We sell radio-control parts online under our own brand and need a standard-size, high-voltage digital servo for model cars, aircraft and small robot joints.
Most returns in this class are stripped gears and burnt motors, and one return eats the margin on several sales.

1. Volume is 50,000 a year. We aim for a works cost of 9 US dollars.
2. It runs on 6.0 to 8.4 V DC, straight from a two-cell lithium pack.
3. Stall torque is 20 kg·cm (1.96 N·m) at 8.4 V, and at least 1.5 N·m at 6 V.
4. Unloaded, at running speed, it covers 60° in 0.14 s or less at 8.4 V.
5. It holds 3 kg on a 20 mm arm without a time limit, in air from 0 to 45 °C.
6. Pulses of 500 to 2500 µs command 90° to each side. A wrong command or an outside push must not carry it far beyond that.
7. Play at the output is 1° at most.
8. A blocked output must not burn the motor.
9. Customers' horns have a parallel 25-tooth spline, 5.9 mm across, and an M3 screw.
10. It drops into a tray with a 41 × 21 mm opening, lead end first. Four 4.5 mm holes for rubber bushes lie on a 48 × 10 mm pattern.
11. It reaches at most 30 mm below the tray's upper face and 16 mm above it. Under the tray, the lead's exit may stand out 6 mm.
12. The lead is at least 230 mm long, with a three-way JR plug.
13. Mass is 70 g at most, lead included.
14. Grit stays out of the gears and grease stays in. We claim no water rating.
15. A customer can change the gears with a screwdriver, without soldering.

**Design reasoning**

**What the torque and speed leave open**

The 41 × 21 mm opening allows a case of 40.5 × 20.5 mm, with 0.25 mm free on each side. With metal round it, the motor can be about 17 mm across. A bought coreless motor, 17 × 18 mm, gives 12.5 mN·m at 4.4 A and 28,000 rpm at 8.4 V. I let the controller use 10 mN·m and 23,700 rpm of that.

Four gear meshes at about 91% each pass on 69%. The torque then needs a ratio of at least 1.96 / (0.010 × 0.69) = 284. The speed, 60° in 0.14 s or 71.4 rpm, allows at most 23,700 / 71.4 = 332. I choose 291:1, which gives 2.01 N·m and 0.123 s.

The worst load is stall with the horn pulling sideways: 2.01 N·m on a 20 mm arm is 100 N at the spline's tip. The lasting load is 3 × 9.81 × 0.02 = 0.59 N·m. It takes 1.03 A through 1.9 Ω, so 2.0 W of heat.

**Four meshes on three gear axes**

Three meshes would save a gear. With 3.5:1 in the last, the other two need 9.1:1 each. A nine-tooth pinion at module 0.3, the shop's finest hob, then calls for an 82-tooth wheel of 24.6 mm, wider than the opening. Four meshes keep every wheel under 18.2 mm.

In one straight row, their centre distances add up to 8.55 + 9 + 9 + 11.25 = 37.8 mm. With the motor's and output gear's radii that is 55 mm. So the train folds back: gears 1 and 3 turn on one 2 mm centre pin, and gear 2 stands almost over the motor shaft. A hood in the gear deck covers the motor pinion and holds gear 2's 1.5 mm pin. The second wheel is a bell that reaches down over the hood. Wheels that overlap are 0.4 mm apart.

**Which teeth are steel**

The last mesh carries 2.01 / 0.00875 = 230 N at the pitch circle. I make the output gear, journal and spline in one piece of 16MnCr5, case hardened at the working teeth. The three compound gears have hardened 42CrMo4 pinions.

Their wheels could be steel too. The cost aim decides against it: 7075 aluminium cuts fast and needs hard anodising only, with no hardening. The second and third wheels get 25° teeth for thicker roots. The third wheel is the limit of this choice. I estimate its flank pressure at about 900 MPa at stall, roughly first yield, so it will wear first in a servo that is stalled often. With no margin left, it has to become steel before release, about 2.2 g heavier. Tooth roots under blows are still to be worked out.

Each wheel has a broached, toothed hole and is pressed on a stub of its pinion's own teeth, so the teeth carry the torque.

**Holding the output shaft**

Two ball bearings stand 9.15 mm apart: a 6 × 10 × 2.5 mm one in the top cover and an open 5 × 11 × 3 mm one in the gear's underside, on a hollow spigot of the deck. With the horn pulling the worst way, the upper carries 100.5 × 15.75 / 9.15 = 173 N from the horn and 51 N from the teeth, about 224 N. Its static rating is 218 N. With the opposite pull, the lower carries 266 N against 282 N. The nylon spigot then bends at 39 MPa, to be checked warm. At the spline, the section between its 5.2 mm root and the M3 thread sees 82 MPa in torsion.

The potentiometer sits under the deck. Its split blade rises through the spigot into a slot in the gear. The slot is 1.96 mm wide and the blade 2 mm, so it springs in without play.

**Stopping at the ends**

A 2 mm hardened pin in the output gear meets lugs in the top cover at 95°, 5° beyond the commanded range. At stall it pushes with 2.01 / 0.0064 = 314 N, about 40 MPa averaged over its side. In its 1.7 mm deep hole the overhang makes that about 1,100 MPa at the edge, so it needs a deeper seat.

**A case that carries heat away**

An all-nylon case is cheapest. But 2.0 W through 1.7 mm of nylon round the motor costs about 16 K, and the heat would hardly spread along the case. An all-aluminium case cools well, but milling the bosses, seats and tabs of a top cover 50,000 times doesn't suit the cost aim.

I put aluminium only round the motor. The middle case is a slice of 6063 extrusion, sawn, rebated and bored to 17.1 mm. The top cover, gear deck and bottom cover are moulded in PA6-GF30, with drafted walls and straight pulls. Lips 0.8 mm high locate the pieces. Four 2 × 28 mm screws clamp the stack and form their threads in the top cover.

A 0.6 mm rubber ring seals the shaft, and the seams are lapped. A moulded TPE grommet closes round the lead. It stands out 4.8 mm.

**Electronics and wires**

The board lies in the bottom cover, with the motor's tags soldered straight into it and a 0.25 mm film between them. Two legs of the deck place its other end. Three thin wires with slack run to the potentiometer. No wire crosses a moving joint.

Uncapped, the motor would give 2.5 N·m at 8.4 V. There is no fuse or current sensor. The firmware has to limit the duty from supply voltage and speed, reckon the coil's heat, and cut back after 0.6 s of blockage. This saves parts and puts the motor's safety in software that is still to be written.

**Building and opening it**

The pins go into the deck from above. The motor comes up against its underside and is screwed on from above, and then the gears go in. The top cover, with its bushes, ring and bearing already fitted, closes the gearbox with two 1.6 mm screws. The servo is then turned over for the potentiometer, middle case, film, board, grommet and bottom cover.

To change gears, the customer takes off the horn, undoes those two screws and the four case screws, and lifts the top cover. The gears lift off their pins. The lower case pieces are loose meanwhile and have to be held together.

**Check against the brief**

1. Cost: not costed against 9 dollars, for want of quotes. The extruded middle, moulded covers, aluminium wheels and missing current sensor serve it.
2. Supply, 6.0 to 8.4 V: the motor takes 8.4 V and the bridge 30 V; the regulator's range is to be confirmed.
3. Stall torque: the train gives 2.01 N·m at 8.4 V, and 1.72 N·m at 6 V with 0.08 Ω in plug, lead and bridge. The upper bearing is 3% over its static rating in the worst pull, and the third wheel is at its limit. Both need a change, to a stronger bearing and a steel wheel, then a test. If the meshes pass under 67.4%, the torque cap must rise.
4. Speed: met, 0.123 s against 0.14 s.
5. Holding 3 kg: 0.59 N·m is under the 0.67 N·m I allow to last, but that isn't a heat limit. The motor's temperature at 45 °C is to be worked out and tested.
6. Travel: the gearing has room for 90° each way, with stops at 95°. The pulse scale, which lies in the firmware, and repeated blows on the lugs and the pin, once its seat is deeper, are to be tested.
7. Play: estimated at 0.9° against 1°; tolerances are to be added up and the play tested.
8. Blocked output: open until the firmware is written. The coil's heat, 24 W while blocked, has to be reckoned, then tested.
9. Horn: met, with 25 parallel teeth, 5.9 mm across, and 5 mm of M3 thread.
10. Tray: opening and hole pattern met, with 40.5 × 20.5 mm in 41 × 21 mm and 4.5 mm holes on 48 × 10 mm. The soft grommet's passage, lead end first, is to be tried.
11. Height: met, 27.1 of 30 mm below and 14.4 of 16 mm above; lead exit 4.8 of 6 mm.
12. Lead: met, about 265 mm against 230 mm. At stall the wires carry 3 to 3.5 A, at or over the plug's 3 A rating, so a stall has to stay brief. The plug's maker has yet to allow such peaks, or it needs stronger contacts.
13. Mass: met, 59.3 g against 70 g.
14. Grit and grease: to be tested.
15. Gear change: met, with six screws besides the horn's and no soldering. The three compound gears and the output gear are spares of their own, the output gear with its bearing and stop pin pressed in. The motor pinion is bonded to a soldered-in motor, so a customer can't change it alone. I therefore put the lower half, from gear deck to bottom cover with motor, pinion and electronics soldered up inside, on the spares list as one piece, taped across its two seams. The customer undoes the same two top and four case screws, moves the other gears and the top cover over to it, and pulls the tape off once the case screws are in. The threads are in plastic, so screws must be started by hand in their old threads. Only in a new lower half do the two top screws have to form fresh ones, in its deck.

design.py (build123d, millimetres) builds the pieces and their assembly, and ends with product, the parts list, where each made piece names the folder of its shop programs. Its other words: bodies: what moves as one, the first standing still; joins: how the copies of a body hold; joints: a tree, each at 0 in the pose drawn; couples: gears, screws, belts and cables; cables: drawn only; order: each copy with the way it comes from, and how far; show: about six seconds of the product at work; stands: false if it is held, hung or bolted down; mounted: what a wall, door or bench holds; yearly: how many are made in a year; spec: the ratings, loads, sizes and flows of such a product; drives: what moves each axis; tools: tool points with their payload. Part 1 of 2:

FILE: design.py
"""Standard-size high-voltage coreless servo, 20 kg cm, 25-tooth spline.

The case pieces share one origin, the middle of the bottom face: x runs along the case toward the lead,
z up the output shaft. Round pieces stand on their own z = 0."""

from math import acos, cos, degrees, hypot, pi, radians, sin, tan
from typing import NamedTuple

from build123d import *


# Case stack
LENGTH, WIDTH, HEIGHT = 40.5, 20.5, 36.5
MIDDLE_Z, DECK_Z, COVER_Z = 5.2, 18, 24.8  # the three seams
MIDDLE_R, DECK_R, BOTTOM_R = 0.6, 0.3, 0.5  # corners in plan
DRAFT, DETAIL_DRAFT = 0.5, 4  # degrees, on walls and on raised details
BLEND = 0.15
OUTPUT_X = 10

# Top cover
COVER_L, COVER_W, SKIRT_R = 40.3, 20.4, 1.0
TAB_Z, TAB_T, TAB_SPAN, TAB_R = 27.1, 2.6, 54.2, 1.8
MOUNT_PITCH, MOUNT_D, MOUNT_SLOT = (48, 10), 4.5, 2.4  # standard servo mount, 48 x 10
TAB_RIB_END, TAB_RIB_W, TAB_RIB_H, TAB_RIB_DRAFT, TAB_BLEND = 25.4, 1.7, (1.2, 0.8), 6, 0.3  # each rib falls from the wall to its end
SHOULDER_Z, SHOULDER_CHAMFER = 33.4, 1.5
NOSE_Z, FALL_X, FALL_R = 31.8, -7.5, 25  # the shoulder falls from a rounded knee at FALL_X to the motor end
PLATEAU_Z, PLATEAU_W, DRUM_R, DRUM_BLEND, SLOPE_X = 35.7, 18.2, 9.5, 5, -15.4
PANEL_W, PANEL_MARGIN, PANEL_DEPTH = 15.8, 0.6, 0.25
PAD_X, PAD_SIZE = -8.1, (12.2, 17.6)
LABEL_SIZE, LABEL_R, LABEL_T, LABEL_RECESS = (10.6, 16.3), 0.8, 0.2, 0.3
BOSS_D, BOSS_Z, STEP_D, STEP_Z = 13.2, 37, 11.2, 37.3
RIBS, RIB_END, RIB_W, RIB_H, RIB_EDGE_R = 6, 8.7, 0.9, 0.5, 0.25
PIN_CAP_D, PIN_CAP_H = 4.5, 0.6
TOP_SCREW_X, TOP_SCREW_Y, TOP_SEAT_Z, TOP_SEAT_D, TOP_BOSS_D = 2.75, 8.15, 34.7, 3.7, 3.9

# Bottom cover
BOTTOM_EDGE_R, RECESS_EDGE_R = 1.1, 0.6
RECESS_X, RECESS_Y, RECESS_Z, RECESS_R = 15.4, 5.6, 1.3, 2
CASE_SCREW_PITCH = (36, 16)
BOTTOM_FLOOR, LEDGE_WALL = 0.8, 1

# Grommet and lead
LEAD_Z, WIRE_D = 4.2, 1.4
FLANGE_SIZE, FLANGE_T = (7.8, 4.6), 1.2
SLEEVE_SIZE, SLEEVE_R, SLEEVE_L, SLEEVE_BLEND = (5.8, 3), 1, 3.6, 0.4
NOTCH_SIZE, NECK_SQUEEZE, INNER_FLANGE_T = (5.8, 2.8), 0.15, 0.9  # the closed case squeezes the neck onto the wires
SENSOR_WIRE_D, SENSOR_LANE, SENSOR_LOOP_X = 0.8, 1.1, 4.2
PLUG_SIZE, PLUG_PITCH = (14, 7.9, 2.6), 2.54  # JR servo plug


class Teeth(NamedTuple):
    """Involute spur teeth; thinning is this gear's share of the backlash."""

    module: float
    count: int
    shift: float
    thinning: float
    pressure: float = 20

    @property
    def pitch_d(self):
        return self.module * self.count

    @property
    def tip_d(self):
        return round(self.module * (self.count + 2 + 2 * self.shift), 3)

    @property
    def root_d(self):
        return self.module * (self.count - 2.5 + 2 * self.shift)

    @property
    def stub_d(self):
        """A pinion's teeth are turned down to this where they key into its wheel."""
        return self.pitch_d + self.module

    @property
    def pilot_d(self):
        """The hole that is broached to take that stub."""
        return self.pitch_d - self.module

    def flank(self, inner_d, outer_d, points):
        """Points up one flank of the tooth that stands on +x; radial below the base circle."""
        alpha = radians(self.pressure)
        base_d = self.pitch_d * cos(alpha)
        half = (self.module * (pi / 2 + 2 * self.shift * tan(alpha)) - self.thinning) / self.pitch_d + tan(alpha) - alpha
        start = max(inner_d, base_d)
        found = []
        for d in [inner_d] * (inner_d < base_d) + [start + (outer_d - start) * k / (points - 1) for k in range(points)]:
            roll = acos(min(base_d / d, 1))
            angle = half - tan(roll) + roll
            found.append((d / 2 * cos(angle), -d / 2 * sin(angle)))
        return found


# Gear train, 291 to 1
# Module 0.3 in the first two stages is the finest hob at hand
# The two loaded aluminium wheels have 25 degree teeth, for thicker roots and less flank pressure
# The aluminium wheels are drawn as hobbed: their thinning includes room for the hard anodising on their flanks
MOTOR_PINION, WHEEL_1 = Teeth(0.3, 9, 0.45, 0), Teeth(0.3, 48, -0.45, 0.08)
PINION_1, WHEEL_2 = Teeth(0.3, 11, 0.35, 0, 25), Teeth(0.3, 49, -0.35, 0.08, 25)
PINION_2, WHEEL_3 = Teeth(0.4, 10, 0.25, 0.01, 25), Teeth(0.4, 35, -0.25, 0.07, 25)
PINION_3, OUTPUT_WHEEL = Teeth(0.5, 10, 0.4, 0.01), Teeth(0.5, 35, -0.4, 0.03)
CENTRE_X = OUTPUT_X - (OUTPUT_WHEEL.pitch_d + PINION_3.pitch_d) / 2
HOOD_X = CENTRE_X - (WHEEL_3.pitch_d + PINION_2.pitch_d) / 2
MOTOR_X = CENTRE_X - (WHEEL_1.pitch_d + MOTOR_PINION.pitch_d) / 2
RATIO = OUTPUT_WHEEL.count / PINION_3.count * WHEEL_3.count / PINION_2.count * WHEEL_2.count / PINION_1.count * WHEEL_1.count / MOTOR_PINION.count
END_PLAY, GEAR_GAP = 0.05, 0.4  # at each thrust face, and between wheels that overlap: the gap outlasts all the play
RUNNING_PLAY, TIP_ROOM, LEAD_IN = 0.05, 0.2, 0.3
PRESS, LIGHT_PRESS, PIN_PRESS, RING_PRESS = 0.03, 0.02, 0.01, 0.006  # interference: on lands and knurls, in the cover's bearing seat, on pins, in the ground bearing seat
PIN_PLAY, SLIP, BOND_GAP = 0.02, 0.01, 0.02  # clearance: gears on their pins, what is pushed home by hand, retaining compound
WHEEL_1_FACE, WHEEL_2_FACE, WHEEL_3_FACE, OUTPUT_FACE = 1, 1.4, 3.5, 3.3
MOTOR_PINION_L, PINION_1_L, PINION_2_L, PINION_3_L = 2, 3.15, 5.35, 7.1
PINION_2_STUB = 1.5
BELL_D, BELL_BORE, BELL_H, BELL_TOP = 9.6, 7, 5, 1.3
PINION_EDGE = 0.1

# Pins and bushes: each pin is pressed in at the deck and slips into a bush of the top cover
CENTRE_PIN, HOOD_PIN = (2, 13.8), (1.5, 9.8)  # DIN 5402 needle rollers: diameter, length
CENTRE_BORE, HOOD_BORE = CENTRE_PIN[0] + PIN_PLAY, HOOD_PIN[0] + PIN_PLAY  # reamed before hardening, being too small to hone
BUSH_D, BUSH_L, BUSH_PROUD, BUSH_BOSS_D = 4, 1.7, 0.2, 6
BUSH_FLANGE_D, BUSH_FLANGE_T, DECK_BUSH_L = 5, 0.3, 1.5

# Motor
MOTOR_D, MOTOR_L, MOTOR_PILOT_D, MOTOR_PILOT_L = 17, 18, 4.5, 0.8
MOTOR_SHAFT_D, MOTOR_SHAFT_L = 1.5, 3
MOTOR_SCREW_PITCH, MOTOR_SCREW_D, MOTOR_SCREW_L, MOTOR_THREAD_L = 10, 1.6, 3, 2.3
TAG_PITCH, TAG_D, TAG_L = 11, 0.9, 1.4
VOLTS, MOTOR_STALL, MOTOR_AMPS, MOTOR_RPM = 8.4, 0.0125, 4.4, 28000  # N m, A and rpm at the highest supply; wound for the servo's ratings at 6 V
TORQUE_LIMIT, RPM_LIMIT, EFFICIENCY = 0.01, 23700, 0.69  # N m and rpm that the controller allows the motor; the train's efficiency
FILM_SIZE, FILM_R, FILM_T, FILM_NOTCH, FILM_NOTCH_R = 16.4, 6, 0.25, 3, 0.5  # insulating pad between the motor's end and the board

# Gear deck
FLOOR_T, WELL_SIZE = 1.25, (36.8, 16.8)
HOOD_D, HOOD_ROOM_Z, HOOD_Z, THRUST_D, THRUST_H = 6.6, 24.5, 27.7, 2.6, 0.2
SPIGOT_SHOULDER_D, SPIGOT_BORE, PEDESTAL_D, PEDESTAL_H, DECK_RIB_W = 6.6, 3.2, 13, 1.2, 1.4

# Inside of the case
BAY_SIZE = (37.3, 17.3)  # below the deck
REBATE_SIZE, REBATE_R, REBATE_DEPTH = (38.9, 18.9), 1.6, 0.9
LIP_H, LIP_PLAY = 0.8, 0.05
MOTOR_BORE, BORE_STOCK, MOTOR_RING_D = 17.1, 0.5, 19.8
END_SLOT_X, BAY_X, PROFILE_R, CHANNEL_D = -15.6, -3, 0.4, 2.5
GEAR_ROOM_SIZE, GEAR_ROOM_Z, ROOF_Z, ROOF_WALL = (38.6, 18.6), 30.9, 34.5, 1.2
POST_R, COLUMN_R, BEARING_BOSS_D, SEAT_PAD_D = 2, 1.62, 12.4, 5.4

# Screws
CASE_SCREW_D, CASE_SCREW_L, CASE_PILOT_D, CASE_CLEAR_D, CASE_PITCH = 2, 28, 1.7, 2.3, 0.6
SMALL_SCREW_D, SMALL_PILOT_D, SMALL_CLEAR_D, SMALL_PITCH = 1.6, 1.35, 1.8, 0.45
TOP_SCREW_L, TOP_HEAD, POT_SCREW_L, POT_HEAD = 15, (3.5, 1.3), 4, (4.2, 1.1)
CASE_HEAD, MOTOR_HEAD, TIP_CLEARANCE = (3.5, 1.3), (3.2, 1.3), 0.6

# Output shaft: parallel 25-tooth servo spline, 5.9 across, with an M3 thread for the horn's screw
SPLINE_TEETH, SPLINE_D, SPLINE_ROOT_D, SPLINE_LAND = 25, 5.9, 5.2, 0.12
SPLINE_Z, SPLINE_L, SPLINE_CHAMFER = 41.5, 4.5, 0.4
HORN_THREAD_D, HORN_THREAD_L, HORN_DRILL_D, HORN_DRILL_L = 3, 5, 2.5, 6.5
UPPER_BEARING, LOWER_BEARING = (6, 10, 2.5), (5, 11, 3)  # MR106 and open 685: bore, outside, width
UPPER_BEARING_Z, OUTPUT_FLOAT, HUB_D, HUB_H, COLLAR_D = 33.65, 0.15, 13.4, 1.7, 7.2
RELIEF_D, RELIEF_H, SLOT_SIZE, SLOT_R, SLOT_DEPTH = 9.5, 0.3, (4.6, 1.96), 0.8, 2.2
STOP_PIN_D, STOP_PIN_L, STOP_PIN_DEPTH, STOP_PIN_R, STOP_ANGLE, TRAVEL = 2, 6, 1.7, 6.4, 95, 90
HORN_R = 20  # the load's arm on a standard horn
# The shaft's ring keeps grease in and dust out; the case's seams are lapped, not sealed
SEAL_CORD, SEAL_GROOVE_D, SEAL_GROOVE_H, SHAFT_HOLE_D = 0.6, 6.95, 0.7, 6.2

# Potentiometer
POT_SIZE, POT_PILOT_D, POT_PILOT_L, POT_SHAFT_D, POT_FLATS = (11, 9.6, 5), 4.5, 0.8, 3, 2
POT_SLIT = (0.5, 2.4)  # width and depth: the blade's two halves spring in the output gear's slot
POT_NIP = 0.2  # it stands proud of its rails, so that the screws' heads clamp it
POT_SCREW_Y, POT_RAIL_L, POT_LUG_Y, POT_LUG_PITCH, POT_LUG_L = 6.4, 4, -2.4, 2.5, 2.5

# Control board
BOARD_SIZE, BOARD_T, BOARD_Z = (30.7, 16.8), 0.8, 2.2
TAG_HOLE_D, LEAD_HOLE_D, SENSOR_HOLE_D, PEG_HOLE_D = 1.1, 0.9, 0.6, 1.1
BOARD_LEGS = [(14.9, y) for y in (6.25, -6.25)]  # two legs of the deck hold its lead end on the bottom cover's ledges
LEG_D, PEG_D, PEG_L = 2.4, 1, 0.7
LEAD_PADS = [(15, y) for y in (2, 0, -2)]  # signal, plus, ground
SENSOR_PADS = [(x, -6.6) for x in (9.2, 11, 12.8)]  # 3.3 V, wiper, ground

# Places worked out from the sizes
MOTOR_END_Z = BOARD_Z + BOARD_T + FILM_T
BOARD_END_X = LEDGE_WALL + TIP_ROOM - RECESS_X
FLOOR_Z = MOTOR_END_Z + MOTOR_L
WELL_Z = FLOOR_Z + FLOOR_T
DECK_BUSH_Z = WELL_Z + BUSH_FLANGE_T - DECK_BUSH_L
PIN_TOP_Z = DECK_BUSH_Z + CENTRE_PIN[1]
HOOD_PIN_Z = PIN_TOP_Z - HOOD_PIN[1]
GEAR_1_Z = DECK_BUSH_Z + DECK_BUSH_L + END_PLAY
GEAR_2_Z = HOOD_Z + END_PLAY + PINION_2_STUB - BELL_H
GEAR_3_Z = GEAR_1_Z + PINION_1_L + END_PLAY
COVER_BUSH_Z = GEAR_3_Z + PINION_3_L + END_PLAY
OUTPUT_Z = GEAR_1_Z + WHEEL_1_FACE + GEAR_GAP
OUTPUT_TOP_Z = OUTPUT_Z + HUB_H + OUTPUT_FACE
SEAL_Z = UPPER_BEARING_Z + UPPER_BEARING[2]
POT_Z = FLOOR_Z - POT_SIZE[2]
JOURNAL_D, LOWER_SEAT_D = UPPER_BEARING[0] - SLIP, LOWER_BEARING[1] - RING_PRESS
WHEEL_1_ROOM, WHEEL_3_ROOM = WHEEL_1.tip_d / 2 + TIP_ROOM, WHEEL_3.tip_d / 2 + TIP_ROOM
TOP_SCREWS = [(TOP_SCREW_X, side * TOP_SCREW_Y) for side in (1, -1)]
POT_SCREWS = [(OUTPUT_X, side * POT_SCREW_Y) for side in (1, -1)]
MOTOR_SCREWS = [(MOTOR_X, side * MOTOR_SCREW_PITCH / 2) for side in (1, -1)]
MOTOR_TAGS = [(MOTOR_X, side * TAG_PITCH / 2) for side in (1, -1)]
CASE_SCREWS = [(u * CASE_SCREW_PITCH[0] / 2, v * CASE_SCREW_PITCH[1] / 2) for u in (1, -1) for v in (1, -1)]
PINS = [(CENTRE_X, 0), (HOOD_X, 0)]
SLOPE_RUN, SLOPE_RISE = SLOPE_X + COVER_L / 2, PLATEAU_Z - NOSE_Z
SLOPE = Plane((SLOPE_X - SLOPE_RUN / 2, 0, PLATEAU_Z - SLOPE_RISE / 2), x_dir=(SLOPE_RUN, 0, SLOPE_RISE), z_dir=(-SLOPE_RISE, 0, SLOPE_RUN))
STANDING = (Align.CENTER, Align.CENTER, Align.MIN)
HANGING = (Align.CENTER, Align.CENTER, Align.MAX)


def level(z, way=1):
    """A sketch plane at height z that extrudes upward, or downward for way = -1."""
    return Plane((0, 0, z), x_dir=(1, 0, 0), z_dir=(0, 0, way))


def lean(height, angle=DRAFT):
    """How far a drafted wall moves over a height."""
    return height * tan(radians(angle))


def top_screw_holes():
    """Two long clearance holes that widen toward the screws' heads."""
    with BuildPart() as holes:
        with Locations(*[(x, y, COVER_Z) for x, y in TOP_SCREWS]):
            Cone(SMALL_CLEAR_D / 2, SMALL_CLEAR_D / 2 + lean(TOP_SEAT_Z - COVER_Z), TOP_SEAT_Z - COVER_Z, align=STANDING)
    return holes.part


def top_cover_skin():
    """The top cover's outside, solid. It parts under the tabs."""
    end = COVER_L / 2
    foot = NOSE_Z - 1
    spread = lean(PLATEAU_Z - foot, DETAIL_DRAFT)
    with BuildPart() as plateau:
        with BuildSketch(level(foot)) as outline:
            with Locations((OUTPUT_X - COVER_L / 2, 0)):
                Rectangle(COVER_L, PLATEAU_W + 2 * spread)
            with Locations((OUTPUT_X, 0)):
                Circle(DRUM_R + spread)
            fillet(outline.vertices().filter_by(lambda v: 0 < v.X < OUTPUT_X), DRUM_BLEND)
        extrude(amount=PLATEAU_Z - foot, taper=DETAIL_DRAFT)
        split(bisect_by=SLOPE, keep=Keep.BOTTOM)
        fillet(plateau.faces().sort_by(Axis.Z)[-1].edges() + plateau.faces().filter_by(SLOPE).edges().filter_by(Axis.Y, reverse=True), 2 * BLEND)
        split(bisect_by=Plane.YZ.offset(BLEND - end), keep=Keep.TOP)
    with BuildPart() as tab_rib:
        with BuildSketch(level(TAB_Z + TAB_T)):
            with Locations((TAB_RIB_END, 0)):
                RectangleRounded(TAB_RIB_END - end + TAB_T, TAB_RIB_W, TAB_RIB_W / 3, align=(Align.MAX, Align.CENTER))
        extrude(amount=2 * TAB_RIB_H[0], taper=TAB_RIB_DRAFT)
        split(bisect_by=Plane((end, 0, TAB_Z + TAB_T + TAB_RIB_H[0]), z_dir=(TAB_RIB_H[0] - TAB_RIB_H[1], 0, TAB_RIB_END - end)), keep=Keep.BOTTOM)
        fillet(tab_rib.faces().sort_by(Axis.Z)[-1].edges(), RIB_EDGE_R)
        mirror(about=Plane.YZ)
    with BuildPart() as boss_ribs:
        with BuildSketch(level(PLATEAU_Z)):
            with Locations((OUTPUT_X, 0)):
                with PolarLocations((RIB_END + STEP_D / 2) / 2, RIBS):
                    SlotOverall(RIB_END - STEP_D / 2, RIB_W)
            with Locations((CENTRE_X + PIN_CAP_D / 2 - RIB_W, 0)):
                SlotOverall(OUTPUT_X - CENTRE_X - PIN_CAP_D / 2, RIB_W, align=(Align.MIN, Align.CENTER))
        extrude(amount=RIB_H, taper=DETAIL_DRAFT)
        fillet(boss_ribs.edges().group_by(Axis.Z)[-1], RIB_EDGE_R)
    with BuildPart() as pin_cap:
        with BuildSketch(level(PLATEAU_Z)):
            with Locations((CENTRE_X, 0)):
                Circle(PIN_CAP_D / 2)
        extrude(amount=PIN_CAP_H, taper=DETAIL_DRAFT)
        fillet(pin_cap.edges().group_by(Axis.Z)[-1], BLEND)
    with BuildPart() as skin:
        # Body and tabs, with a blend where they meet
        with BuildSketch(level(TAB_Z)):
            Rectangle(COVER_L, COVER_W)
        extrude(amount=SHOULDER_Z - TAB_Z, taper=DRAFT)
        with BuildSketch(level(TAB_Z)):
            RectangleRounded(TAB_SPAN, COVER_W, TAB_R)
        extrude(amount=TAB_T, taper=DRAFT)
        fillet(skin.edges().filter_by(Axis.Y).filter_by(lambda e: abs(e.center().Z - TAB_Z - TAB_T) < 0.01 and abs(e.center().X) < end), TAB_BLEND)
        # The shoulder is chamfered at one end and falls at the other
        with BuildSketch(Plane.XZ) as fall:
            Polygon((-end, NOSE_Z), (FALL_X, SHOULDER_Z), (0, SHOULDER_Z), (0, HEIGHT), (-end, HEIGHT), align=None)
            fillet(fall.vertices().filter_by(lambda v: abs(v.X - FALL_X) < 0.01), FALL_R)
            Polygon((end, SHOULDER_Z - SHOULDER_CHAMFER), (end, SHOULDER_Z), (end - SHOULDER_CHAMFER, SHOULDER_Z), align=None)
        extrude(amount=WIDTH, both=True, mode=Mode.SUBTRACT)
        add(plateau.part)
        # Sunk panel in the slope; its walls follow the pull
        with BuildSketch(SLOPE.offset(-PANEL_DEPTH)):
            RectangleRounded(hypot(SLOPE_RISE, SLOPE_RUN) - 2 * PANEL_MARGIN, PANEL_W, PANEL_DEPTH)
        extrude(amount=1, dir=(0, 0, 1), mode=Mode.SUBTRACT)
        # Skirt, the tabs' ribs and the mounting holes
        with BuildSketch(level(TAB_Z, -1)):
            RectangleRounded(COVER_L, COVER_W, SKIRT_R)
        extrude(amount=TAB_Z - COVER_Z, taper=DRAFT)
        add(tab_rib.part)
        with BuildSketch(level(TAB_Z)):
            with GridLocations(*MOUNT_PITCH, 2, 2):
                Circle(MOUNT_D / 2)
            with GridLocations(TAB_SPAN, MOUNT_PITCH[1], 2, 2):
                Rectangle(TAB_SPAN - MOUNT_PITCH[0], MOUNT_SLOT)
        extrude(amount=TAB_T, mode=Mode.SUBTRACT)
        # Cap over the centre pin, and ribs round the bearing boss; one of them runs on to the cap
        add([pin_cap.part, boss_ribs.part])
        # Stepped bearing boss and label pad
        for d, z in ((BOSS_D, BOSS_Z), (STEP_D, STEP_Z)):
            with BuildSketch(level(PLATEAU_Z)):
                with Locations((OUTPUT_X, 0)):
                    Circle(d / 2)
            extrude(amount=z - PLATEAU_Z, taper=2 * DRAFT)
            fillet(skin.edges().group_by(Axis.Z)[-1], BLEND)
        with BuildPart() as pad:
            with BuildSketch(level(PLATEAU_Z)):
                with Locations((PAD_X, 0)):
                    RectangleRounded(*PAD_SIZE, 3 * BLEND)
            extrude(amount=HEIGHT - PLATEAU_Z, taper=DETAIL_DRAFT)
            fillet(pad.edges().group_by(Axis.Z)[-1], BLEND)
        with BuildSketch(level(HEIGHT, -1)):
            with Locations((PAD_X, 0)):
                RectangleRounded(LABEL_SIZE[0] + 0.2, LABEL_SIZE[1] + 0.2, 2 * BLEND)
        extrude(amount=LABEL_RECESS, mode=Mode.SUBTRACT)
        # Seats of the two top screws
        with BuildSketch(level(SHOULDER_Z)):
            with Locations(*TOP_SCREWS):
                Circle(TOP_BOSS_D / 2)
        extrude(amount=TOP_SEAT_Z - SHOULDER_Z, taper=DRAFT)
        with BuildSketch(level(HEIGHT, -1)):
            with Locations(*TOP_SCREWS):
                Circle(TOP_SEAT_D / 2 + lean(HEIGHT - TOP_SEAT_Z))
        extrude(amount=HEIGHT - TOP_SEAT_Z, taper=DRAFT, mode=Mode.SUBTRACT)
        add(top_screw_holes(), mode=Mode.SUBTRACT)
    return skin.part


def bottom_cover_skin():
    """The bottom cover's outside, solid. It parts at its rim."""
    with BuildPart() as base:
        Box(LENGTH, WIDTH, HEIGHT, align=STANDING)
        fillet(base.edges().group_by(Axis.Z)[0], BOTTOM_EDGE_R)
        with BuildSketch():
            with GridLocations(LENGTH, WIDTH, 2, 2):
                RectangleRounded(LENGTH - 2 * RECESS_X, WIDTH - 2 * RECESS_Y, RECESS_R)
        extrude(amount=RECESS_Z + RECESS_EDGE_R, taper=DETAIL_DRAFT, mode=Mode.SUBTRACT)
    with BuildPart() as screw_seats:
        with Locations((0, 0, RECESS_Z)):
            Box(LENGTH, WIDTH, HEIGHT, align=STANDING)
        fillet(screw_seats.edges().group_by(Axis.Z)[0], RECESS_EDGE_R)
    with BuildPart() as skin:
        with BuildSketch(level(MIDDLE_Z, -1)):
            RectangleRounded(LENGTH, WIDTH, BOTTOM_R)
        extrude(amount=MIDDLE_Z, taper=DRAFT)
        add(base.part + screw_seats.part, mode=Mode.INTERSECT)
    return skin.part


def corners(radius):
    """The four corners of the case, out to this radius round each case screw."""
    with BuildSketch() as sketch:
        with GridLocations(LENGTH, WIDTH, 2, 2):
            RectangleRounded(LENGTH - CASE_SCREW_PITCH[0] + 2 * radius, WIDTH - CASE_SCREW_PITCH[1] + 2 * radius, radius)
    return sketch.sketch


def columns(radius):
    """The two columns round the top screws, each joined to its side wall."""
    with BuildSketch() as sketch:
        with Locations((TOP_SCREW_X, 0)):
            with GridLocations(0, WIDTH, 1, 2):
                SlotCenterToCenter(WIDTH - 2 * TOP_SCREW_Y, 2 * radius, rotation=90)
    return sketch.sketch


def lips(plane, opening, *gaps):
    """The lips that locate one case piece in the next one's opening, still solid between; they stop short of the corners."""
    with BuildPart() as plug:
        with BuildSketch(plane):
            Rectangle(opening[0] - 2 * LIP_PLAY, opening[1] - 2 * LIP_PLAY)
            with GridLocations(LENGTH, WIDTH, 2, 2):
                Rectangle(LENGTH - CASE_SCREW_PITCH[0] + 2 * POST_R + 1, WIDTH - CASE_SCREW_PITCH[1] + 2 * POST_R + 1, mode=Mode.SUBTRACT)
            for x, y, length, width in gaps:
                with Locations((x, y)):
                    Rectangle(length, width, mode=Mode.SUBTRACT)
        extrude(amount=LIP_H)
        chamfer(plug.faces().sort_by(Axis(plane.origin, plane.z_dir))[-1].edges(), LEAD_IN)
    return plug.part


def seat(d, depth, lead_in=LEAD_IN):
    """A round seat that opens downward from z = 0, with a lead-in at its mouth."""
    with BuildPart() as hole:
        Cylinder(d / 2, depth, align=STANDING)
        Cone(d / 2 + lead_in / 2, d / 2, lead_in, align=STANDING)
    return hole.part


def top_cover_room():
    """All that is hollow in the top cover."""
    bush_face, boss_face = COVER_BUSH_Z + BUSH_PROUD, UPPER_BEARING_Z + BUSH_PROUD
    lug_z = OUTPUT_TOP_Z + GEAR_GAP
    with BuildPart() as room:
        # Room under the plateau, and the gear room below it
        with BuildSketch(level(GEAR_ROOM_Z)):
            with Locations(((OUTPUT_X - GEAR_ROOM_SIZE[0] / 2) / 2, 0)):
                Rectangle(OUTPUT_X + GEAR_ROOM_SIZE[0] / 2, PLATEAU_W - 2 * ROOF_WALL)
            with Locations((OUTPUT_X, 0)):
                Circle(PLATEAU_W / 2 - ROOF_WALL)
        extrude(amount=ROOF_Z - GEAR_ROOM_Z, taper=2 * DRAFT)
        split(bisect_by=SLOPE.offset(-ROOF_WALL - PANEL_DEPTH), keep=Keep.BOTTOM)
        with BuildSketch(level(COVER_Z)):
            Rectangle(*GEAR_ROOM_SIZE)
        extrude(amount=GEAR_ROOM_Z - COVER_Z, taper=DRAFT)
        # Screw posts and columns, clear of the output gear and the third wheel
        spread = lean(ROOF_Z - COVER_Z)
        with BuildSketch(level(ROOF_Z, -1)):
            add(corners(POST_R + spread))
            add(columns(COLUMN_R + spread))
        extrude(amount=ROOF_Z - COVER_Z, taper=DRAFT, mode=Mode.SUBTRACT)
        with Locations((CENTRE_X, 0, COVER_Z)):
            Cone(WHEEL_3_ROOM + spread, WHEEL_3_ROOM, ROOF_Z - COVER_Z, align=STANDING)
        # Bosses for the bearing and the two bushes, tied by a rib; the bearing's boss also keeps the stop pin in its hole
        with BuildSketch(level(ROOF_Z, -1)):
            with Locations((OUTPUT_X, 0)):
                Circle(BEARING_BOSS_D / 2)
            with Locations(((OUTPUT_X + HOOD_X) / 2, 0)):
                Rectangle(OUTPUT_X - HOOD_X, ROOF_WALL)
        extrude(amount=ROOF_Z - boss_face, mode=Mode.SUBTRACT)
        with Locations(*[(x, y, bush_face) for x, y in PINS]):
            Cylinder(BUSH_BOSS_D / 2, ROOF_Z - bush_face, align=STANDING, mode=Mode.SUBTRACT)
        # A pad under each top screw's seat
        with Locations(*[(x, y, ROOF_Z) for x, y in TOP_SCREWS]):
            Cylinder(SEAT_PAD_D / 2, ROOF_Z - UPPER_BEARING_Z, align=HANGING, mode=Mode.SUBTRACT)
        # Lugs that the stop pin meets
        with BuildSketch(level(ROOF_Z, -1)):
            with Locations(Location((OUTPUT_X, 0, 0), STOP_ANGLE)):
                with Locations((STOP_PIN_R - STOP_PIN_D / 2, STOP_PIN_D / 2 - lean(ROOF_Z - lug_z))):
                    Rectangle(WIDTH / 4, WIDTH / 4, align=(Align.MIN, Align.MIN))
            with Locations((CENTRE_X, 0)):
                Circle(WHEEL_3_ROOM + TIP_ROOM, mode=Mode.SUBTRACT)
            mirror(about=Plane.XZ)
        extrude(amount=ROOF_Z - lug_z, taper=DRAFT, mode=Mode.SUBTRACT)
        # Bearing seat, relief over its inner ring, seal groove and shaft hole
        with Locations((OUTPUT_X, 0, boss_face)):
            add(seat(UPPER_BEARING[1] - LIGHT_PRESS, SEAL_Z - boss_face))
            Cylinder(SHAFT_HOLE_D / 2, STEP_Z - boss_face, align=STANDING)
        with Locations((OUTPUT_X, 0, SEAL_Z)):
            Cylinder((UPPER_BEARING[0] + UPPER_BEARING[1]) / 4, BLEND, align=STANDING)
            Cylinder(SEAL_GROOVE_D / 2, SEAL_GROOVE_H, align=STANDING)
        # Bush seats, each with a pocket for its pin's end, and screw holes
        with Locations(*[(x, y, bush_face) for x, y in PINS]):
            add(seat(BUSH_D - PRESS, BUSH_L - BUSH_PROUD))
            Cylinder(CENTRE_PIN[0] / 2 + TIP_ROOM, PIN_TOP_Z + TIP_ROOM - bush_face, align=STANDING)
        with Locations(*[(x, y, COVER_Z) for x, y in CASE_SCREWS]):
            Cylinder(CASE_PILOT_D / 2, RECESS_Z + CASE_SCREW_L + TIP_CLEARANCE - COVER_Z, align=STANDING)
    return room.part


def make_top_cover():
    with BuildPart() as cover:
        add(top_cover_skin())
        add(top_cover_room(), mode=Mode.SUBTRACT)
    return cover.part


def deck_room():
    """The hollow under the deck, with the holes that open into it."""
    rim = DECK_Z - LIP_H
    with BuildPart() as room:
        with BuildSketch(level(rim)):
            Rectangle(*BAY_SIZE)
        extrude(amount=FLOOR_Z - rim, taper=DRAFT)
        with BuildSketch(level(FLOOR_Z, -1)):
            add(corners(POST_R))
            add(columns(COLUMN_R))
        extrude(amount=FLOOR_Z - DECK_Z, taper=DRAFT, mode=Mode.SUBTRACT)
        add([pot_rails(), board_legs()], mode=Mode.SUBTRACT)
        # Motor pilot and the pinion's room in the hood
        with Locations((MOTOR_X, 0, FLOOR_Z)):
            add(seat(MOTOR_PILOT_D + RUNNING_PLAY, HOOD_ROOM_Z - FLOOR_Z))
        # Potentiometer's pilot and shaft hole
        with Locations((OUTPUT_X, 0, FLOOR_Z)):
            add(seat(POT_PILOT_D + RUNNING_PLAY, POT_PILOT_L + TIP_ROOM / 2))
            Cylinder(SPIGOT_BORE / 2, OUTPUT_Z + LOWER_BEARING[2] - FLOOR_Z, align=STANDING)
        # Screw holes
        with Locations(*[(x, y, FLOOR_Z) for x, y in MOTOR_SCREWS]):
            Cylinder(MOTOR_SCREW_D / 2 + 0.1, FLOOR_T, align=STANDING)
        with Locations(*[(x, y, POT_Z) for x, y in POT_SCREWS]):
            Cylinder(SMALL_PILOT_D / 2, POT_SCREW_L + TIP_CLEARANCE, align=STANDING)
        with Locations(*[(x, y, DECK_Z) for x, y in CASE_SCREWS]):
            Cylinder(CASE_CLEAR_D / 2, COVER_Z - DECK_Z, align=STANDING)
        with Locations(*[(x, y, DECK_Z) for x, y in TOP_SCREWS]):
            Cylinder(SMALL_PILOT_D / 2, COVER_Z - DECK_Z, align=STANDING)
    return room.part


def pot_rails():
    """Two rails under the deck that clock the potentiometer and take its screws."""
    with BuildPart() as rails:
        with BuildSketch(level(FLOOR_Z, -1)):
            with Locations(*POT_SCREWS):
                RectangleRounded(POT_RAIL_L, 2 * (POT_SCREW_Y - LIP_PLAY) - POT_SIZE[1], 2 * LEAD_IN)
        extrude(amount=POT_SIZE[2] - POT_NIP, taper=DRAFT)
        # A rib ties each rail to the side wall
        with BuildSketch(level(FLOOR_Z, -1)):
            with Locations((OUTPUT_X, 0)):
                with GridLocations(0, BAY_SIZE[1], 1, 2):
                    Rectangle(RIB_W, 2 * FLOOR_T)
        extrude(amount=FLOOR_Z - DECK_Z, taper=DRAFT)
    return rails.part


def board_legs():
    """Two legs under the deck. Their pegs place the board while it is soldered, and their ends hold it down."""
    foot = BOARD_Z + BOARD_T
    with BuildPart() as legs:
        with Locations(*[(x, y, foot) for x, y in BOARD_LEGS]):
            Cone(LEG_D / 2, LEG_D / 2 + lean(FLOOR_Z - foot), FLOOR_Z - foot, align=STANDING)
            Cylinder(PEG_D / 2, PEG_L, align=HANGING)
        chamfer(legs.edges().group_by(Axis.Z)[0], BLEND)
        # A rib ties each leg to the screw post beside it
        with BuildSketch(level(FLOOR_Z, -1)):
            for (x, y), post in zip(BOARD_LEGS, CASE_SCREWS):
                SlotCenterPoint(((x + post[0]) / 2, (y + post[1]) / 2), (x, y), DECK_RIB_W)
        extrude(amount=FLOOR_Z - DECK_Z, taper=DRAFT)
    return legs.part


def make_gear_deck():
    column_gaps = [(x, y, 2 * COLUMN_R + 1, WIDTH / 4) for x, y in TOP_SCREWS]
    with BuildPart() as well:
        with BuildSketch(level(COVER_Z + LIP_H, -1)):
            Rectangle(*WELL_SIZE)
        extrude(amount=COVER_Z + LIP_H - WELL_Z, taper=DRAFT)
        with BuildSketch(level(WELL_Z)):
            add(corners(POST_R))
            add(columns(COLUMN_R))
            with Locations((CENTRE_X, 0)):
                Circle(WHEEL_1_ROOM, mode=Mode.SUBTRACT)
        extrude(amount=COVER_Z - WELL_Z, mode=Mode.SUBTRACT)
    with BuildPart() as deck:
        # The band, and a lip on each side of it
        with BuildSketch(level(DECK_Z)):
            RectangleRounded(LENGTH, WIDTH, DECK_R)
        extrude(amount=COVER_Z - DECK_Z, taper=DRAFT)
        add(lips(level(COVER_Z), GEAR_ROOM_SIZE, *column_gaps))
        add(lips(level(DECK_Z, -1), REBATE_SIZE, *column_gaps))
        add(well.part, mode=Mode.SUBTRACT)
        add([pot_rails(), board_legs()])
        # Hood over the motor pinion, cut back so that gear 1 drops past it; gear 2 runs on the ring on its top
        with BuildSketch(level(WELL_Z)):
            with Locations((HOOD_X, 0)):
                Circle(HOOD_D / 2)
            with Locations((CENTRE_X, 0)):
                Circle(WHEEL_1_ROOM, mode=Mode.SUBTRACT)
        extrude(amount=HOOD_Z - THRUST_H - WELL_Z, taper=DRAFT)
        with Locations((HOOD_X, 0, HOOD_Z)):
            Cylinder(THRUST_D / 2, THRUST_H, align=HANGING)
        # Pedestal, ribbed to three walls, and the hollow spigot for the lower bearing
        with BuildSketch(level(WELL_Z)):
            with Locations((OUTPUT_X, 0)):
                Circle(PEDESTAL_D / 2)
                Rectangle(DECK_RIB_W, WELL_SIZE[1])
                Rectangle(WELL_SIZE[0] / 2 - OUTPUT_X, DECK_RIB_W, align=(Align.MIN, Align.CENTER))
            with Locations((CENTRE_X, 0)):
                Circle(WHEEL_1_ROOM, mode=Mode.SUBTRACT)
        extrude(amount=PEDESTAL_H)
        with Locations((OUTPUT_X, 0, WELL_Z)):
            Cylinder(SPIGOT_SHOULDER_D / 2, OUTPUT_Z - WELL_Z, align=STANDING)
        with Locations((OUTPUT_X, 0, OUTPUT_Z)):
            Cylinder((LOWER_BEARING[0] - SLIP) / 2, LOWER_BEARING[2], align=STANDING)
        chamfer(deck.edges().filter_by_position(Axis.Z, OUTPUT_Z + LOWER_BEARING[2] - 0.01, OUTPUT_Z + LOWER_BEARING[2] + 0.01), LEAD_IN)
        # Seats of the deck's bush and the hood's pin
        with Locations(level(WELL_Z, -1) * Pos(CENTRE_X, 0)):
            add(seat(BUSH_D - PRESS, FLOOR_T, BLEND), mode=Mode.SUBTRACT)
        with Locations(level(HOOD_Z, -1) * Pos(HOOD_X, 0)):
            add(seat(HOOD_PIN[0] - PIN_PRESS, HOOD_Z - HOOD_PIN_Z), mode=Mode.SUBTRACT)
        add(deck_room(), mode=Mode.SUBTRACT)
    return deck.part


def middle_profile(bore):
    """The extruded section: a motor ring open toward the end wall, an electronics bay and four screw channels."""
    with BuildSketch() as voids:
        Rectangle(*BAY_SIZE)
        with Locations(((BAY_X - LENGTH / 2) / 2, 0)):
            Rectangle(BAY_X + LENGTH / 2, WIDTH, mode=Mode.SUBTRACT)
        with Locations((MOTOR_X, 0)):
            Circle(MOTOR_RING_D / 2, mode=Mode.SUBTRACT)
        with Locations(((END_SLOT_X - BAY_SIZE[0] / 2) / 2, 0)):
            Rectangle(END_SLOT_X + BAY_SIZE[0] / 2, BAY_SIZE[1])
        with Locations((MOTOR_X, 0)):
            Circle(bore / 2)
        with Locations(*CASE_SCREWS):
            Circle(CHANNEL_D / 2)
        fillet(voids.vertices().filter_by(lambda v: END_SLOT_X - 0.01 < v.X < 0 and 1 < abs(v.Y) and (v.X > END_SLOT_X + 1 or abs(v.Y) < CASE_SCREW_PITCH[1] / 2)), PROFILE_R)
    with BuildSketch() as profile:
        RectangleRounded(LENGTH, WIDTH, MIDDLE_R)
        add(voids.sketch, mode=Mode.SUBTRACT)
    return profile.sketch


def make_middle_case():
    with BuildPart() as case:
        with BuildSketch(level(MIDDLE_Z)):
            add(middle_profile(MOTOR_BORE - BORE_STOCK))
        extrude(amount=DECK_Z - MIDDLE_Z)
        with Locations((MOTOR_X, 0, MIDDLE_Z)):
            Cylinder(MOTOR_BORE / 2, DECK_Z - MIDDLE_Z, align=STANDING, mode=Mode.SUBTRACT)
        # A rebate in each end for the lips of deck and bottom cover
        for plane in (level(MIDDLE_Z), level(DECK_Z, -1)):
            with BuildSketch(plane):
                RectangleRounded(*REBATE_SIZE, REBATE_R)
            extrude(amount=REBATE_DEPTH, mode=Mode.SUBTRACT)
        # Upper half of the grommet's notch
        with Locations((LENGTH / 2, 0, LEAD_Z)):
            Box(LENGTH - REBATE_SIZE[0] + 1, *NOTCH_SIZE, mode=Mode.SUBTRACT)
    return case.part


def bottom_cover_room():
    """The hollow of the bottom cover, with a ledge over each screw's recess; the two at the lead end carry the board."""
    with BuildPart() as room:
        with BuildSketch(level(MIDDLE_Z + LIP_H, -1)):
            Rectangle(*BAY_SIZE)
        extrude(amount=MIDDLE_Z + LIP_H - BOTTOM_FLOOR, taper=DRAFT)
        with BuildSketch(level(BOTTOM_FLOOR)):
            with GridLocations(LENGTH, WIDTH, 2, 2):
                RectangleRounded(LENGTH - 2 * (RECESS_X - LEDGE_WALL), WIDTH - 2 * (RECESS_Y - LEDGE_WALL), RECESS_R + LEDGE_WALL)
        extrude(amount=BOARD_Z - BOTTOM_FLOOR, mode=Mode.SUBTRACT)
        with BuildSketch(level(BOARD_Z)):
            add(corners(POST_R))
        extrude(amount=MIDDLE_Z - BOARD_Z, mode=Mode.SUBTRACT)
        with Locations(*[(x, y, RECESS_Z) for x, y in CASE_SCREWS]):
            Cylinder(CASE_CLEAR_D / 2, MIDDLE_Z - RECESS_Z, align=STANDING)
        # Lower half of the grommet's notch
        with Locations(((LENGTH + BAY_SIZE[0]) / 4, 0, LEAD_Z - NOTCH_SIZE[1] / 2)):
            Box(LENGTH - BAY_SIZE[0], NOTCH_SIZE[0], MIDDLE_Z - LEAD_Z + NOTCH_SIZE[1] / 2, align=STANDING)
    return room.part


def make_bottom_cover():
    with BuildPart() as cover:
        add(bottom_cover_skin())
        add(lips(level(MIDDLE_Z), REBATE_SIZE, (LENGTH / 2, 0, WIDTH / 4, WIDTH)))
        add(bottom_cover_room(), mode=Mode.SUBTRACT)
    return cover.part


def grommet_skin():
    """The grommet without its passage, along x from the case's outer wall."""
    wall = (LENGTH - BAY_SIZE[0]) / 2 + LIP_PLAY
    with BuildPart() as skin:
        with BuildSketch(Plane.YZ):
            RectangleRounded(*FLANGE_SIZE, 2 * LEAD_IN)
        extrude(amount=FLANGE_T)
        fillet(skin.edges().group_by(Axis.X)[-1], 2 * BLEND)
        with BuildSketch(Plane.YZ.offset(FLANGE_T)):
            RectangleRounded(*SLEEVE_SIZE, SLEEVE_R)
        extrude(amount=SLEEVE_L, taper=DETAIL_DRAFT / 2)
        fillet(skin.edges().group_by(Axis.X)[-1], BLEND)
        fillet(skin.faces().filter_by(Plane.YZ).sort_by(Axis.X)[1].inner_wires()[0].edges(), SLEEVE_BLEND)
        # Neck in the wall, and the flange behind it
        with BuildSketch(Plane.YZ):
            Rectangle(NOTCH_SIZE[0] + 2 * NECK_SQUEEZE, NOTCH_SIZE[1] + 2 * NECK_SQUEEZE)
        extrude(amount=-wall)
        with BuildSketch(Plane.YZ.offset(-wall)):
            RectangleRounded(*FLANGE_SIZE, 2 * LEAD_IN)
        extrude(amount=-INNER_FLANGE_T)
    return skin.part


def grommet_passage(length):
    """The slot that grips the three wires."""
    with BuildPart() as passage:
        with BuildSketch(Plane.YZ):
            SlotOverall(3 * WIRE_D, WIRE_D)
        extrude(amount=length, both=True)
    return passage.part


def make_grommet():
    with BuildPart() as grommet:
        add(grommet_skin())
        add(grommet_passage(FLANGE_T + SLEEVE_L), mode=Mode.SUBTRACT)
    return grommet.part


def make_label():
    with BuildPart() as label:
        with BuildSketch():
            RectangleRounded(*LABEL_SIZE, LABEL_R)
        extrude(amount=LABEL_T)
    return label.part


def make_insulating_pad():
    """It covers the motor's end and spaces the board off it; two notches pass the tags."""
    with BuildPart() as film:
        with BuildSketch() as outline:
            RectangleRounded(FILM_SIZE, FILM_SIZE, FILM_R)
            with GridLocations(0, FILM_SIZE, 1, 2):
                Rectangle(FILM_NOTCH, FILM_SIZE - TAG_PITCH + FILM_NOTCH, mode=Mode.SUBTRACT)
            fillet(outline.vertices().filter_by(lambda v: abs(v.X) < FILM_NOTCH / 2 + 0.01), FILM_NOTCH_R)
        extrude(amount=FILM_T)
    return film.part


def board_outline():
    """The board's edge, notched round two screw posts. Under the motor it hangs on the tags and stops short of the cover's ledges."""
    with BuildSketch() as outline:
        with Locations((BOARD_END_X, 0)):
            Rectangle(*BOARD_SIZE, align=(Align.MIN, Align.CENTER))
        add(corners(POST_R + TIP_ROOM), mode=Mode.SUBTRACT)
    return outline.sketch


def make_control_board():
    with BuildPart() as board:
        with BuildSketch():
            add(board_outline())
            for places, d in ((MOTOR_TAGS, TAG_HOLE_D), (LEAD_PADS, LEAD_HOLE_D), (SENSOR_PADS, SENSOR_HOLE_D), (BOARD_LEGS, PEG_HOLE_D)):
                with Locations(*places):
                    Circle(d / 2, mode=Mode.SUBTRACT)
        extrude(amount=BOARD_T)
    return board.part


def toothed(teeth):
    """A gear's outline, with a tooth on +x and the hob's fillets at its roots."""
    m = teeth.module
    up = teeth.flank(teeth.root_d + m, teeth.tip_d, 3)[-3:]
    foot = Vector(up[0]).normalized().rotate(Axis.Z, -degrees(0.7 * m / teeth.root_d)) * (teeth.root_d / 2 - m / 100)
    with BuildSketch() as tooth:
        with BuildLine():
            Line((teeth.root_d / 2 - m, 0), foot)
            RadiusArc(foot, up[0], 0.6 * m)
            ThreePointArc(*up)
            mirror(about=Plane.XZ)
            ThreePointArc(up[-1], (teeth.tip_d / 2, 0), (up[-1][0], -up[-1][1]))
        make_face()
    with BuildSketch() as outline:
        Circle(teeth.root_d / 2)
        with PolarLocations(0, teeth.count):
            add(tooth.sketch)
    return outline.sketch


def round_about(tooth, count):
    """One tooth's corners, repeated round the axis."""
    return [tuple(Vector(corner).rotate(Axis.Z, 360 * k / count))[:2] for k in range(count) for corner in tooth]


def spline_corners():
    """Corners of the spline's straight-sided teeth, four to a tooth, the first tooth on +x."""
    foot = pi * SPLINE_ROOT_D / SPLINE_TEETH - SPLINE_LAND
    up = [(SPLINE_ROOT_D / 2, -foot / 2), (SPLINE_D / 2, -SPLINE_LAND / 2)]
    return round_about([*up, *[(x, -y) for x, y in reversed(up)]], SPLINE_TEETH)


def socket(pinion):
    """Corners of the broached hole that grips the lands of a pinion's stub teeth."""
    d = pinion.stub_d - PRESS
    up = pinion._replace(thinning=0).flank(pinion.pilot_d, d, 4)
    return round_about([*up, (d / 2, 0), *[(x, -y) for x, y in reversed(up)]], pinion.count)


def turned(profile):
    """A solid of revolution about z, from (radius, height) corners."""
    with BuildPart() as blank:
        with BuildSketch(Plane.XZ):
            with BuildLine():
                Polyline(*map(tuple, profile), close=True)
            make_face()
        revolve(axis=Axis.Z)
    return blank.part


def flat_wheel(teeth, face, pinion):
    with BuildPart() as wheel:
        with BuildSketch():
            add(toothed(teeth))
            Polygon(*socket(pinion), align=None, mode=Mode.SUBTRACT)
        extrude(amount=face)
    return wheel.part


def make_first_wheel():
    return flat_wheel(WHEEL_1, WHEEL_1_FACE, PINION_1)


def make_third_wheel():
    return flat_wheel(WHEEL_3, WHEEL_3_FACE, PINION_3)


def make_second_wheel():
    """A bell that stands over the hood, with its teeth round the mouth."""
    with BuildPart() as wheel:
        with BuildSketch():
            add(toothed(WHEEL_2))
        extrude(amount=WHEEL_2_FACE)
        Cylinder(BELL_D / 2, BELL_H, align=STANDING)
        chamfer(wheel.edges().group_by(Axis.Z)[-1], LEAD_IN)
        Cylinder(BELL_BORE / 2, BELL_H - BELL_TOP, align=STANDING, mode=Mode.SUBTRACT)
        with BuildSketch():
            Polygon(*socket(PINION_2), align=None)
        extrude(amount=BELL_H, mode=Mode.SUBTRACT)
    return wheel.part


def pinion_profile(teeth, length, stub):
    """A pinion's turned outline from its stub end, as (radius, height)."""
    tip, land = teeth.tip_d / 2, teeth.stub_d / 2
    start = [(land - PINION_EDGE, 0), (land, PINION_EDGE), (land, stub), (tip, stub)] if stub else [(tip - PINION_EDGE, 0), (tip, PINION_EDGE)]
    return [*start, (tip, length - PINION_EDGE), (tip - PINION_EDGE, length)]


def pinion(teeth, length, stub, bore):
    with BuildPart() as gear:
        with BuildSketch():
            add(toothed(teeth))
        extrude(amount=length)
        beyond = teeth.tip_d
        add(turned([(beyond, 0), *pinion_profile(teeth._replace(shift=teeth.shift + 0.01), length, stub), (beyond, length)]), mode=Mode.SUBTRACT)
        Cylinder(bore / 2, length, align=STANDING, mode=Mode.SUBTRACT)
        chamfer(gear.edges().filter_by(GeomType.CIRCLE).filter_by(lambda e: e.is_closed), PINION_EDGE)
    return gear.part


def make_motor_pinion():
    return pinion(MOTOR_PINION, MOTOR_PINION_L, 0, MOTOR_SHAFT_D + BOND_GAP)


def make_first_pinion():
    return pinion(PINION_1, PINION_1_L, WHEEL_1_FACE, CENTRE_BORE)


def make_second_pinion():
    return pinion(PINION_2, PINION_2_L, PINION_2_STUB, HOOD_BORE)


def make_third_pinion():
    return pinion(PINION_3, PINION_3_L, WHEEL_3_FACE, CENTRE_BORE)

def make_output_gear():
    """Gear, journal and spline in one piece."""
    top, collar, journal = SPLINE_Z - OUTPUT_Z, UPPER_BEARING_Z - OUTPUT_FLOAT - OUTPUT_Z, SPLINE_Z - SPLINE_L - OUTPUT_Z
    recess = LOWER_BEARING[2] + RELIEF_H
    with BuildPart() as slot:
        with BuildSketch(level(recess)):
            RectangleRounded(*SLOT_SIZE, SLOT_R)
        extrude(amount=SLOT_DEPTH)
        with BuildSketch(level(recess)):
            RectangleRounded(SLOT_SIZE[0] + 2 * LEAD_IN, SLOT_SIZE[1] + 2 * LEAD_IN, SLOT_R + LEAD_IN)
        extrude(amount=LEAD_IN, taper=45)
    with BuildPart() as gear:
        with BuildSketch(level(journal)):
            Polygon(*spline_corners(), align=None)
        extrude(amount=SPLINE_L)
        add(turned([(SPLINE_D / 2 - SPLINE_CHAMFER, top), (SPLINE_D, top), (SPLINE_D, top - SPLINE_CHAMFER - SPLINE_D / 2)]), mode=Mode.SUBTRACT)
        # Hub, teeth, bearing collar and journal
        Cylinder(HUB_D / 2, HUB_H, align=STANDING)
        with BuildSketch(level(HUB_H)):
            add(toothed(OUTPUT_WHEEL))
        extrude(amount=OUTPUT_FACE)
        Cylinder(COLLAR_D / 2, collar, align=STANDING)
        Cylinder(JOURNAL_D / 2, journal, align=STANDING)
        # Lower bearing's seat, the sensor's slot with its lead-in, and the stop pin's blind hole
        add(seat(LOWER_SEAT_D, LOWER_BEARING[2]), mode=Mode.SUBTRACT)
        Cylinder(RELIEF_D / 2, recess, align=STANDING, mode=Mode.SUBTRACT)
        add(slot.part, mode=Mode.SUBTRACT)
        with Locations((STOP_PIN_R, 0, HUB_H + OUTPUT_FACE)):
            Cylinder((STOP_PIN_D - PIN_PRESS) / 2, STOP_PIN_DEPTH, align=HANGING, mode=Mode.SUBTRACT)
        # M3 thread for the horn's screw
        with Locations((0, 0, top)):
            Cylinder(HORN_DRILL_D / 2, HORN_DRILL_L, align=HANGING, mode=Mode.SUBTRACT)
            CounterSinkHole(HORN_THREAD_D / 2, HORN_THREAD_D / 2 + LEAD_IN, HORN_THREAD_L, 90)
    return gear.part


def bush(bore, length, flange=0):
    """A brass bush whose pin enters at z = 0, through a lead-in; the flange is at that end."""
    # Its outside is knurled to grip in the plastic, and drawn plain
    with BuildPart() as piece:
        Cylinder(BUSH_D / 2, length, align=STANDING)
        chamfer(piece.edges().group_by(Axis.Z)[-1], BLEND)
        if flange:
            Cylinder(BUSH_FLANGE_D / 2, flange, align=STANDING)
        Cylinder(bore / 2, length, align=STANDING, mode=Mode.SUBTRACT)
        chamfer(piece.edges().group_by(Axis.Z)[0].sort_by(SortBy.RADIUS)[0], BLEND if flange else LEAD_IN)
    return piece.part


def make_deck_bush():
    return bush(CENTRE_PIN[0] - PIN_PRESS, DECK_BUSH_L, BUSH_FLANGE_T)


def make_centre_bush():
    return bush(CENTRE_PIN[0] + SLIP, BUSH_L)


def make_pin_bush():
    return bush(HOOD_PIN[0] + SLIP, BUSH_L)




def make_motor():
    """Can, front plate, fixed magnet and brush cap; the front face is z = 0."""
    r, shaft = MOTOR_D / 2, (MOTOR_SHAFT_D + RUNNING_PLAY) / 2
    front, cap, can, magnet_r, magnet_l = 2.6, 1.6, 0.9, 6.4, 11
    with BuildPart() as motor:
        add(turned([
            (shaft, MOTOR_PILOT_L), (MOTOR_PILOT_D / 2, MOTOR_PILOT_L), (MOTOR_PILOT_D / 2, 0), (r - LEAD_IN, 0), (r, -LEAD_IN),
            (r, LEAD_IN - MOTOR_L), (r - LEAD_IN, -MOTOR_L), (0, -MOTOR_L), (0, cap - MOTOR_L), (r - can, cap - MOTOR_L),
            (r - can, -front), (magnet_r, -front), (magnet_r, -front - magnet_l), (shaft, -front - magnet_l),
        ]))
        with GridLocations(0, MOTOR_SCREW_PITCH, 1, 2):
            Cylinder(MOTOR_SCREW_D / 2, MOTOR_THREAD_L, align=HANGING, mode=Mode.SUBTRACT)
        with BuildSketch(level(-MOTOR_L, -1)):
            with GridLocations(0, TAG_PITCH, 1, 2):
                Circle(TAG_D / 2)
        extrude(amount=TAG_L)
    return motor.part


def make_motor_rotor():
    """Shaft, commutator and the self-supporting coil."""
    shaft, coil_in, coil_out = MOTOR_SHAFT_D / 2, 6.65, 7.35
    coil_top, disc_top, disc_under, end = -3, -13.9, -14.7, -16.3
    return turned([
        (0, MOTOR_SHAFT_L), (shaft - BLEND, MOTOR_SHAFT_L), (shaft, MOTOR_SHAFT_L - BLEND), (shaft, disc_top), (coil_in, disc_top), (coil_in, coil_top),
        (coil_out, coil_top), (coil_out, disc_under), (2 * shaft, disc_under), (2 * shaft, end), (0, end),
    ])


def make_potentiometer():
    """The body hangs from z = 0, with its pilot above and three lugs below."""
    with BuildPart() as pot:
        with BuildSketch(level(0, -1)):
            RectangleRounded(*POT_SIZE[:2], 2 * LEAD_IN)
        extrude(amount=POT_SIZE[2])
        Cylinder(POT_PILOT_D / 2, POT_PILOT_L, align=STANDING)
        with Locations((0, 0, POT_PILOT_L)):
            Cylinder((POT_SHAFT_D + RUNNING_PLAY) / 2, POT_SIZE[2], align=HANGING, mode=Mode.SUBTRACT)
        with Locations((0, POT_LUG_Y, -POT_SIZE[2])):
            with GridLocations(POT_LUG_PITCH, 0, 3, 1):
                Box(1, 0.3, POT_LUG_L, align=HANGING)
    return pot.part


def make_potentiometer_shaft():
    foot = POT_PILOT_L - POT_SIZE[2] + RUNNING_PLAY
    blade = OUTPUT_Z + LOWER_BEARING[2] + RELIEF_H - FLOOR_Z - TIP_ROOM
    with BuildPart() as shaft:
        with Locations((0, 0, foot)):
            Cylinder(POT_SHAFT_D / 2, blade + SLOT_DEPTH - foot, align=STANDING)
        with Locations((0, 0, blade)):
            with GridLocations(0, POT_FLATS + POT_SHAFT_D, 1, 2):
                Box(2 * POT_SHAFT_D, POT_SHAFT_D, SLOT_DEPTH, align=STANDING, mode=Mode.SUBTRACT)
        chamfer(shaft.edges().group_by(Axis.Z)[-1], TIP_ROOM)
        with Locations((0, 0, blade + SLOT_DEPTH)):
            Box(2 * POT_SHAFT_D, *POT_SLIT, align=HANGING, mode=Mode.SUBTRACT)
    return shaft.part


def bearing_ring(size, outer):
    """One ring of a miniature ball bearing."""
    bore, outside, width = size
    parting = bore + 0.3 * (outside - bore)
    inner_d, outer_d = (parting + TIP_ROOM, outside) if outer else (bore, parting)
    with BuildPart() as ring:
        Cylinder(outer_d / 2, width, align=STANDING)
        Cylinder(inner_d / 2, width, align=STANDING, mode=Mode.SUBTRACT)
        chamfer(ring.edges().filter_by(GeomType.CIRCLE).group_by(SortBy.RADIUS)[-1 if outer else 0], PINION_EDGE)
    return ring.part


def dowel(d, length):
    with BuildPart() as pin:
        Cylinder(d / 2, length, align=STANDING)
        chamfer(pin.edges().filter_by(GeomType.CIRCLE), d / 10)
    return pin.part


def screw(d, length, head):
    """A pan-head screw with a cross recess; head is its diameter and height."""
    head_d, head_h = head
    with BuildPart() as piece:
        Cylinder(head_d / 2, head_h, align=STANDING)
        fillet(piece.edges().group_by(Axis.Z)[-1], 0.55 * head_h)
        add(turned([(0, 0), (d / 2, 0), (d / 2, d / 8 - length), (3 * d / 8, -length), (0, -length)]))
        for turn in (0, 90):
            with BuildSketch(Plane.XZ.rotated((0, 0, turn))):
                Polygon((-0.7 * d, head_h), (-0.2 * d, head_h / 5), (0.2 * d, head_h / 5), (0.7 * d, head_h), align=None)
            extrude(amount=0.15 * d, both=True, mode=Mode.SUBTRACT)
        with Locations(Location((0, 0, head_h / 4), 45)):
            Wedge(0.35 * d, head_h, 0.35 * d, -0.2 * d, -0.2 * d, 0.55 * d, 0.55 * d, rotation=(90, 0, 0), align=(Align.CENTER, Align.MIN, Align.CENTER), mode=Mode.SUBTRACT)
    return piece.part


def make_shaft_seal():
    with BuildPart() as ring:
        Torus((UPPER_BEARING[0] + SEAL_CORD) / 2, SEAL_CORD / 2)
    return ring.part


def make_plug():
    """The wires enter at x = 0; two chamfers key it, and a window over each contact holds its barb."""
    length, width, height = PLUG_SIZE
    with BuildPart() as plug:
        Box(*PLUG_SIZE, align=(Align.MIN, Align.CENTER, Align.MIN))
        chamfer(plug.edges().filter_by(Axis.X).group_by(Axis.Z)[0], height / 4)
        for x, size, depth in ((0, WIRE_D + 2 * TIP_ROOM, length / 5), (length, 1, -length / 2)):
            with BuildSketch(Plane.YZ.offset(x)):
                with Locations((0, height / 2)):
                    with GridLocations(PLUG_PITCH, 0, 3, 1):
                        Rectangle(size, size)
            extrude(amount=depth, mode=Mode.SUBTRACT)
        with Locations((0.6 * length, 0, height)):
            with GridLocations(0, PLUG_PITCH, 1, 3):
                Box(length / 5, WIRE_D, 2 * TIP_ROOM, align=HANGING, mode=Mode.SUBTRACT)
    return plug.part


LYING = Pos(0, 0, WIDTH / 2) * Rot(90, 0, 0)
UP, DOWN = [0, -1, 0], [0, 1, 0]

# Teeth stand in each other's gaps with the output at neutral
MOTOR_TURN = 180 / MOTOR_PINION.count

COIL_CENTRE, COIL_R, COIL_GROWTH, COIL_START, COIL_SWEEP, TAIL_L = (56, 0), 11.7, 2.2, 120, 840, 26
PLUG_AT = (COIL_CENTRE[0] + COIL_R + COIL_GROWTH * COIL_SWEEP / 360, COIL_CENTRE[1] - TAIL_L, 0)


def place(x, y, z, turn=0, over=False):
    """A place in the case; over turns the piece upside down."""
    return LYING * Pos(x, y, z) * Rot(0, 0, turn) * Rot(180 * over, 0, 0)


def point(x, y, z):
    return list(place(x, y, z).position)


def lead_wire(k):
    """Wire k of the flat lead, from its pad through the grommet and round the coil to the plug."""
    side, along = 1 - k, [1, 0, 0]
    way = [
        [point(*LEAD_PADS[k], BOARD_Z + BOARD_T + WIRE_D / 2 + LIP_PLAY), [1, 0, -side * 0.3]],
        [point(BAY_SIZE[0] / 2 - INNER_FLANGE_T, side * WIRE_D, LEAD_Z), along],
        [point(LENGTH / 2 + FLANGE_T + SLEEVE_L, side * WIRE_D, LEAD_Z), along],
        [point(30.5, side * WIRE_D + 0.9, 1), [1, 0.7, 0.05]],
    ]
    for swept in range(0, COIL_SWEEP + 1, 60):
        angle, r = radians(COIL_START - swept), COIL_R + COIL_GROWTH * swept / 360
        lift = max(0, 1 - swept / 180) * WIDTH / 3
        way.append([[COIL_CENTRE[0] + r * cos(angle), COIL_CENTRE[1] + r * sin(angle), (1.5 + side) * WIRE_D + lift], [sin(angle), -cos(angle), -0.2 * (lift > 0)]])
    way.append([[PLUG_AT[0] + side * PLUG_PITCH, PLUG_AT[1] - 1, PLUG_SIZE[2] / 2], [0, -1, 0]])
    return [["case", at, direction] for at, direction in way]
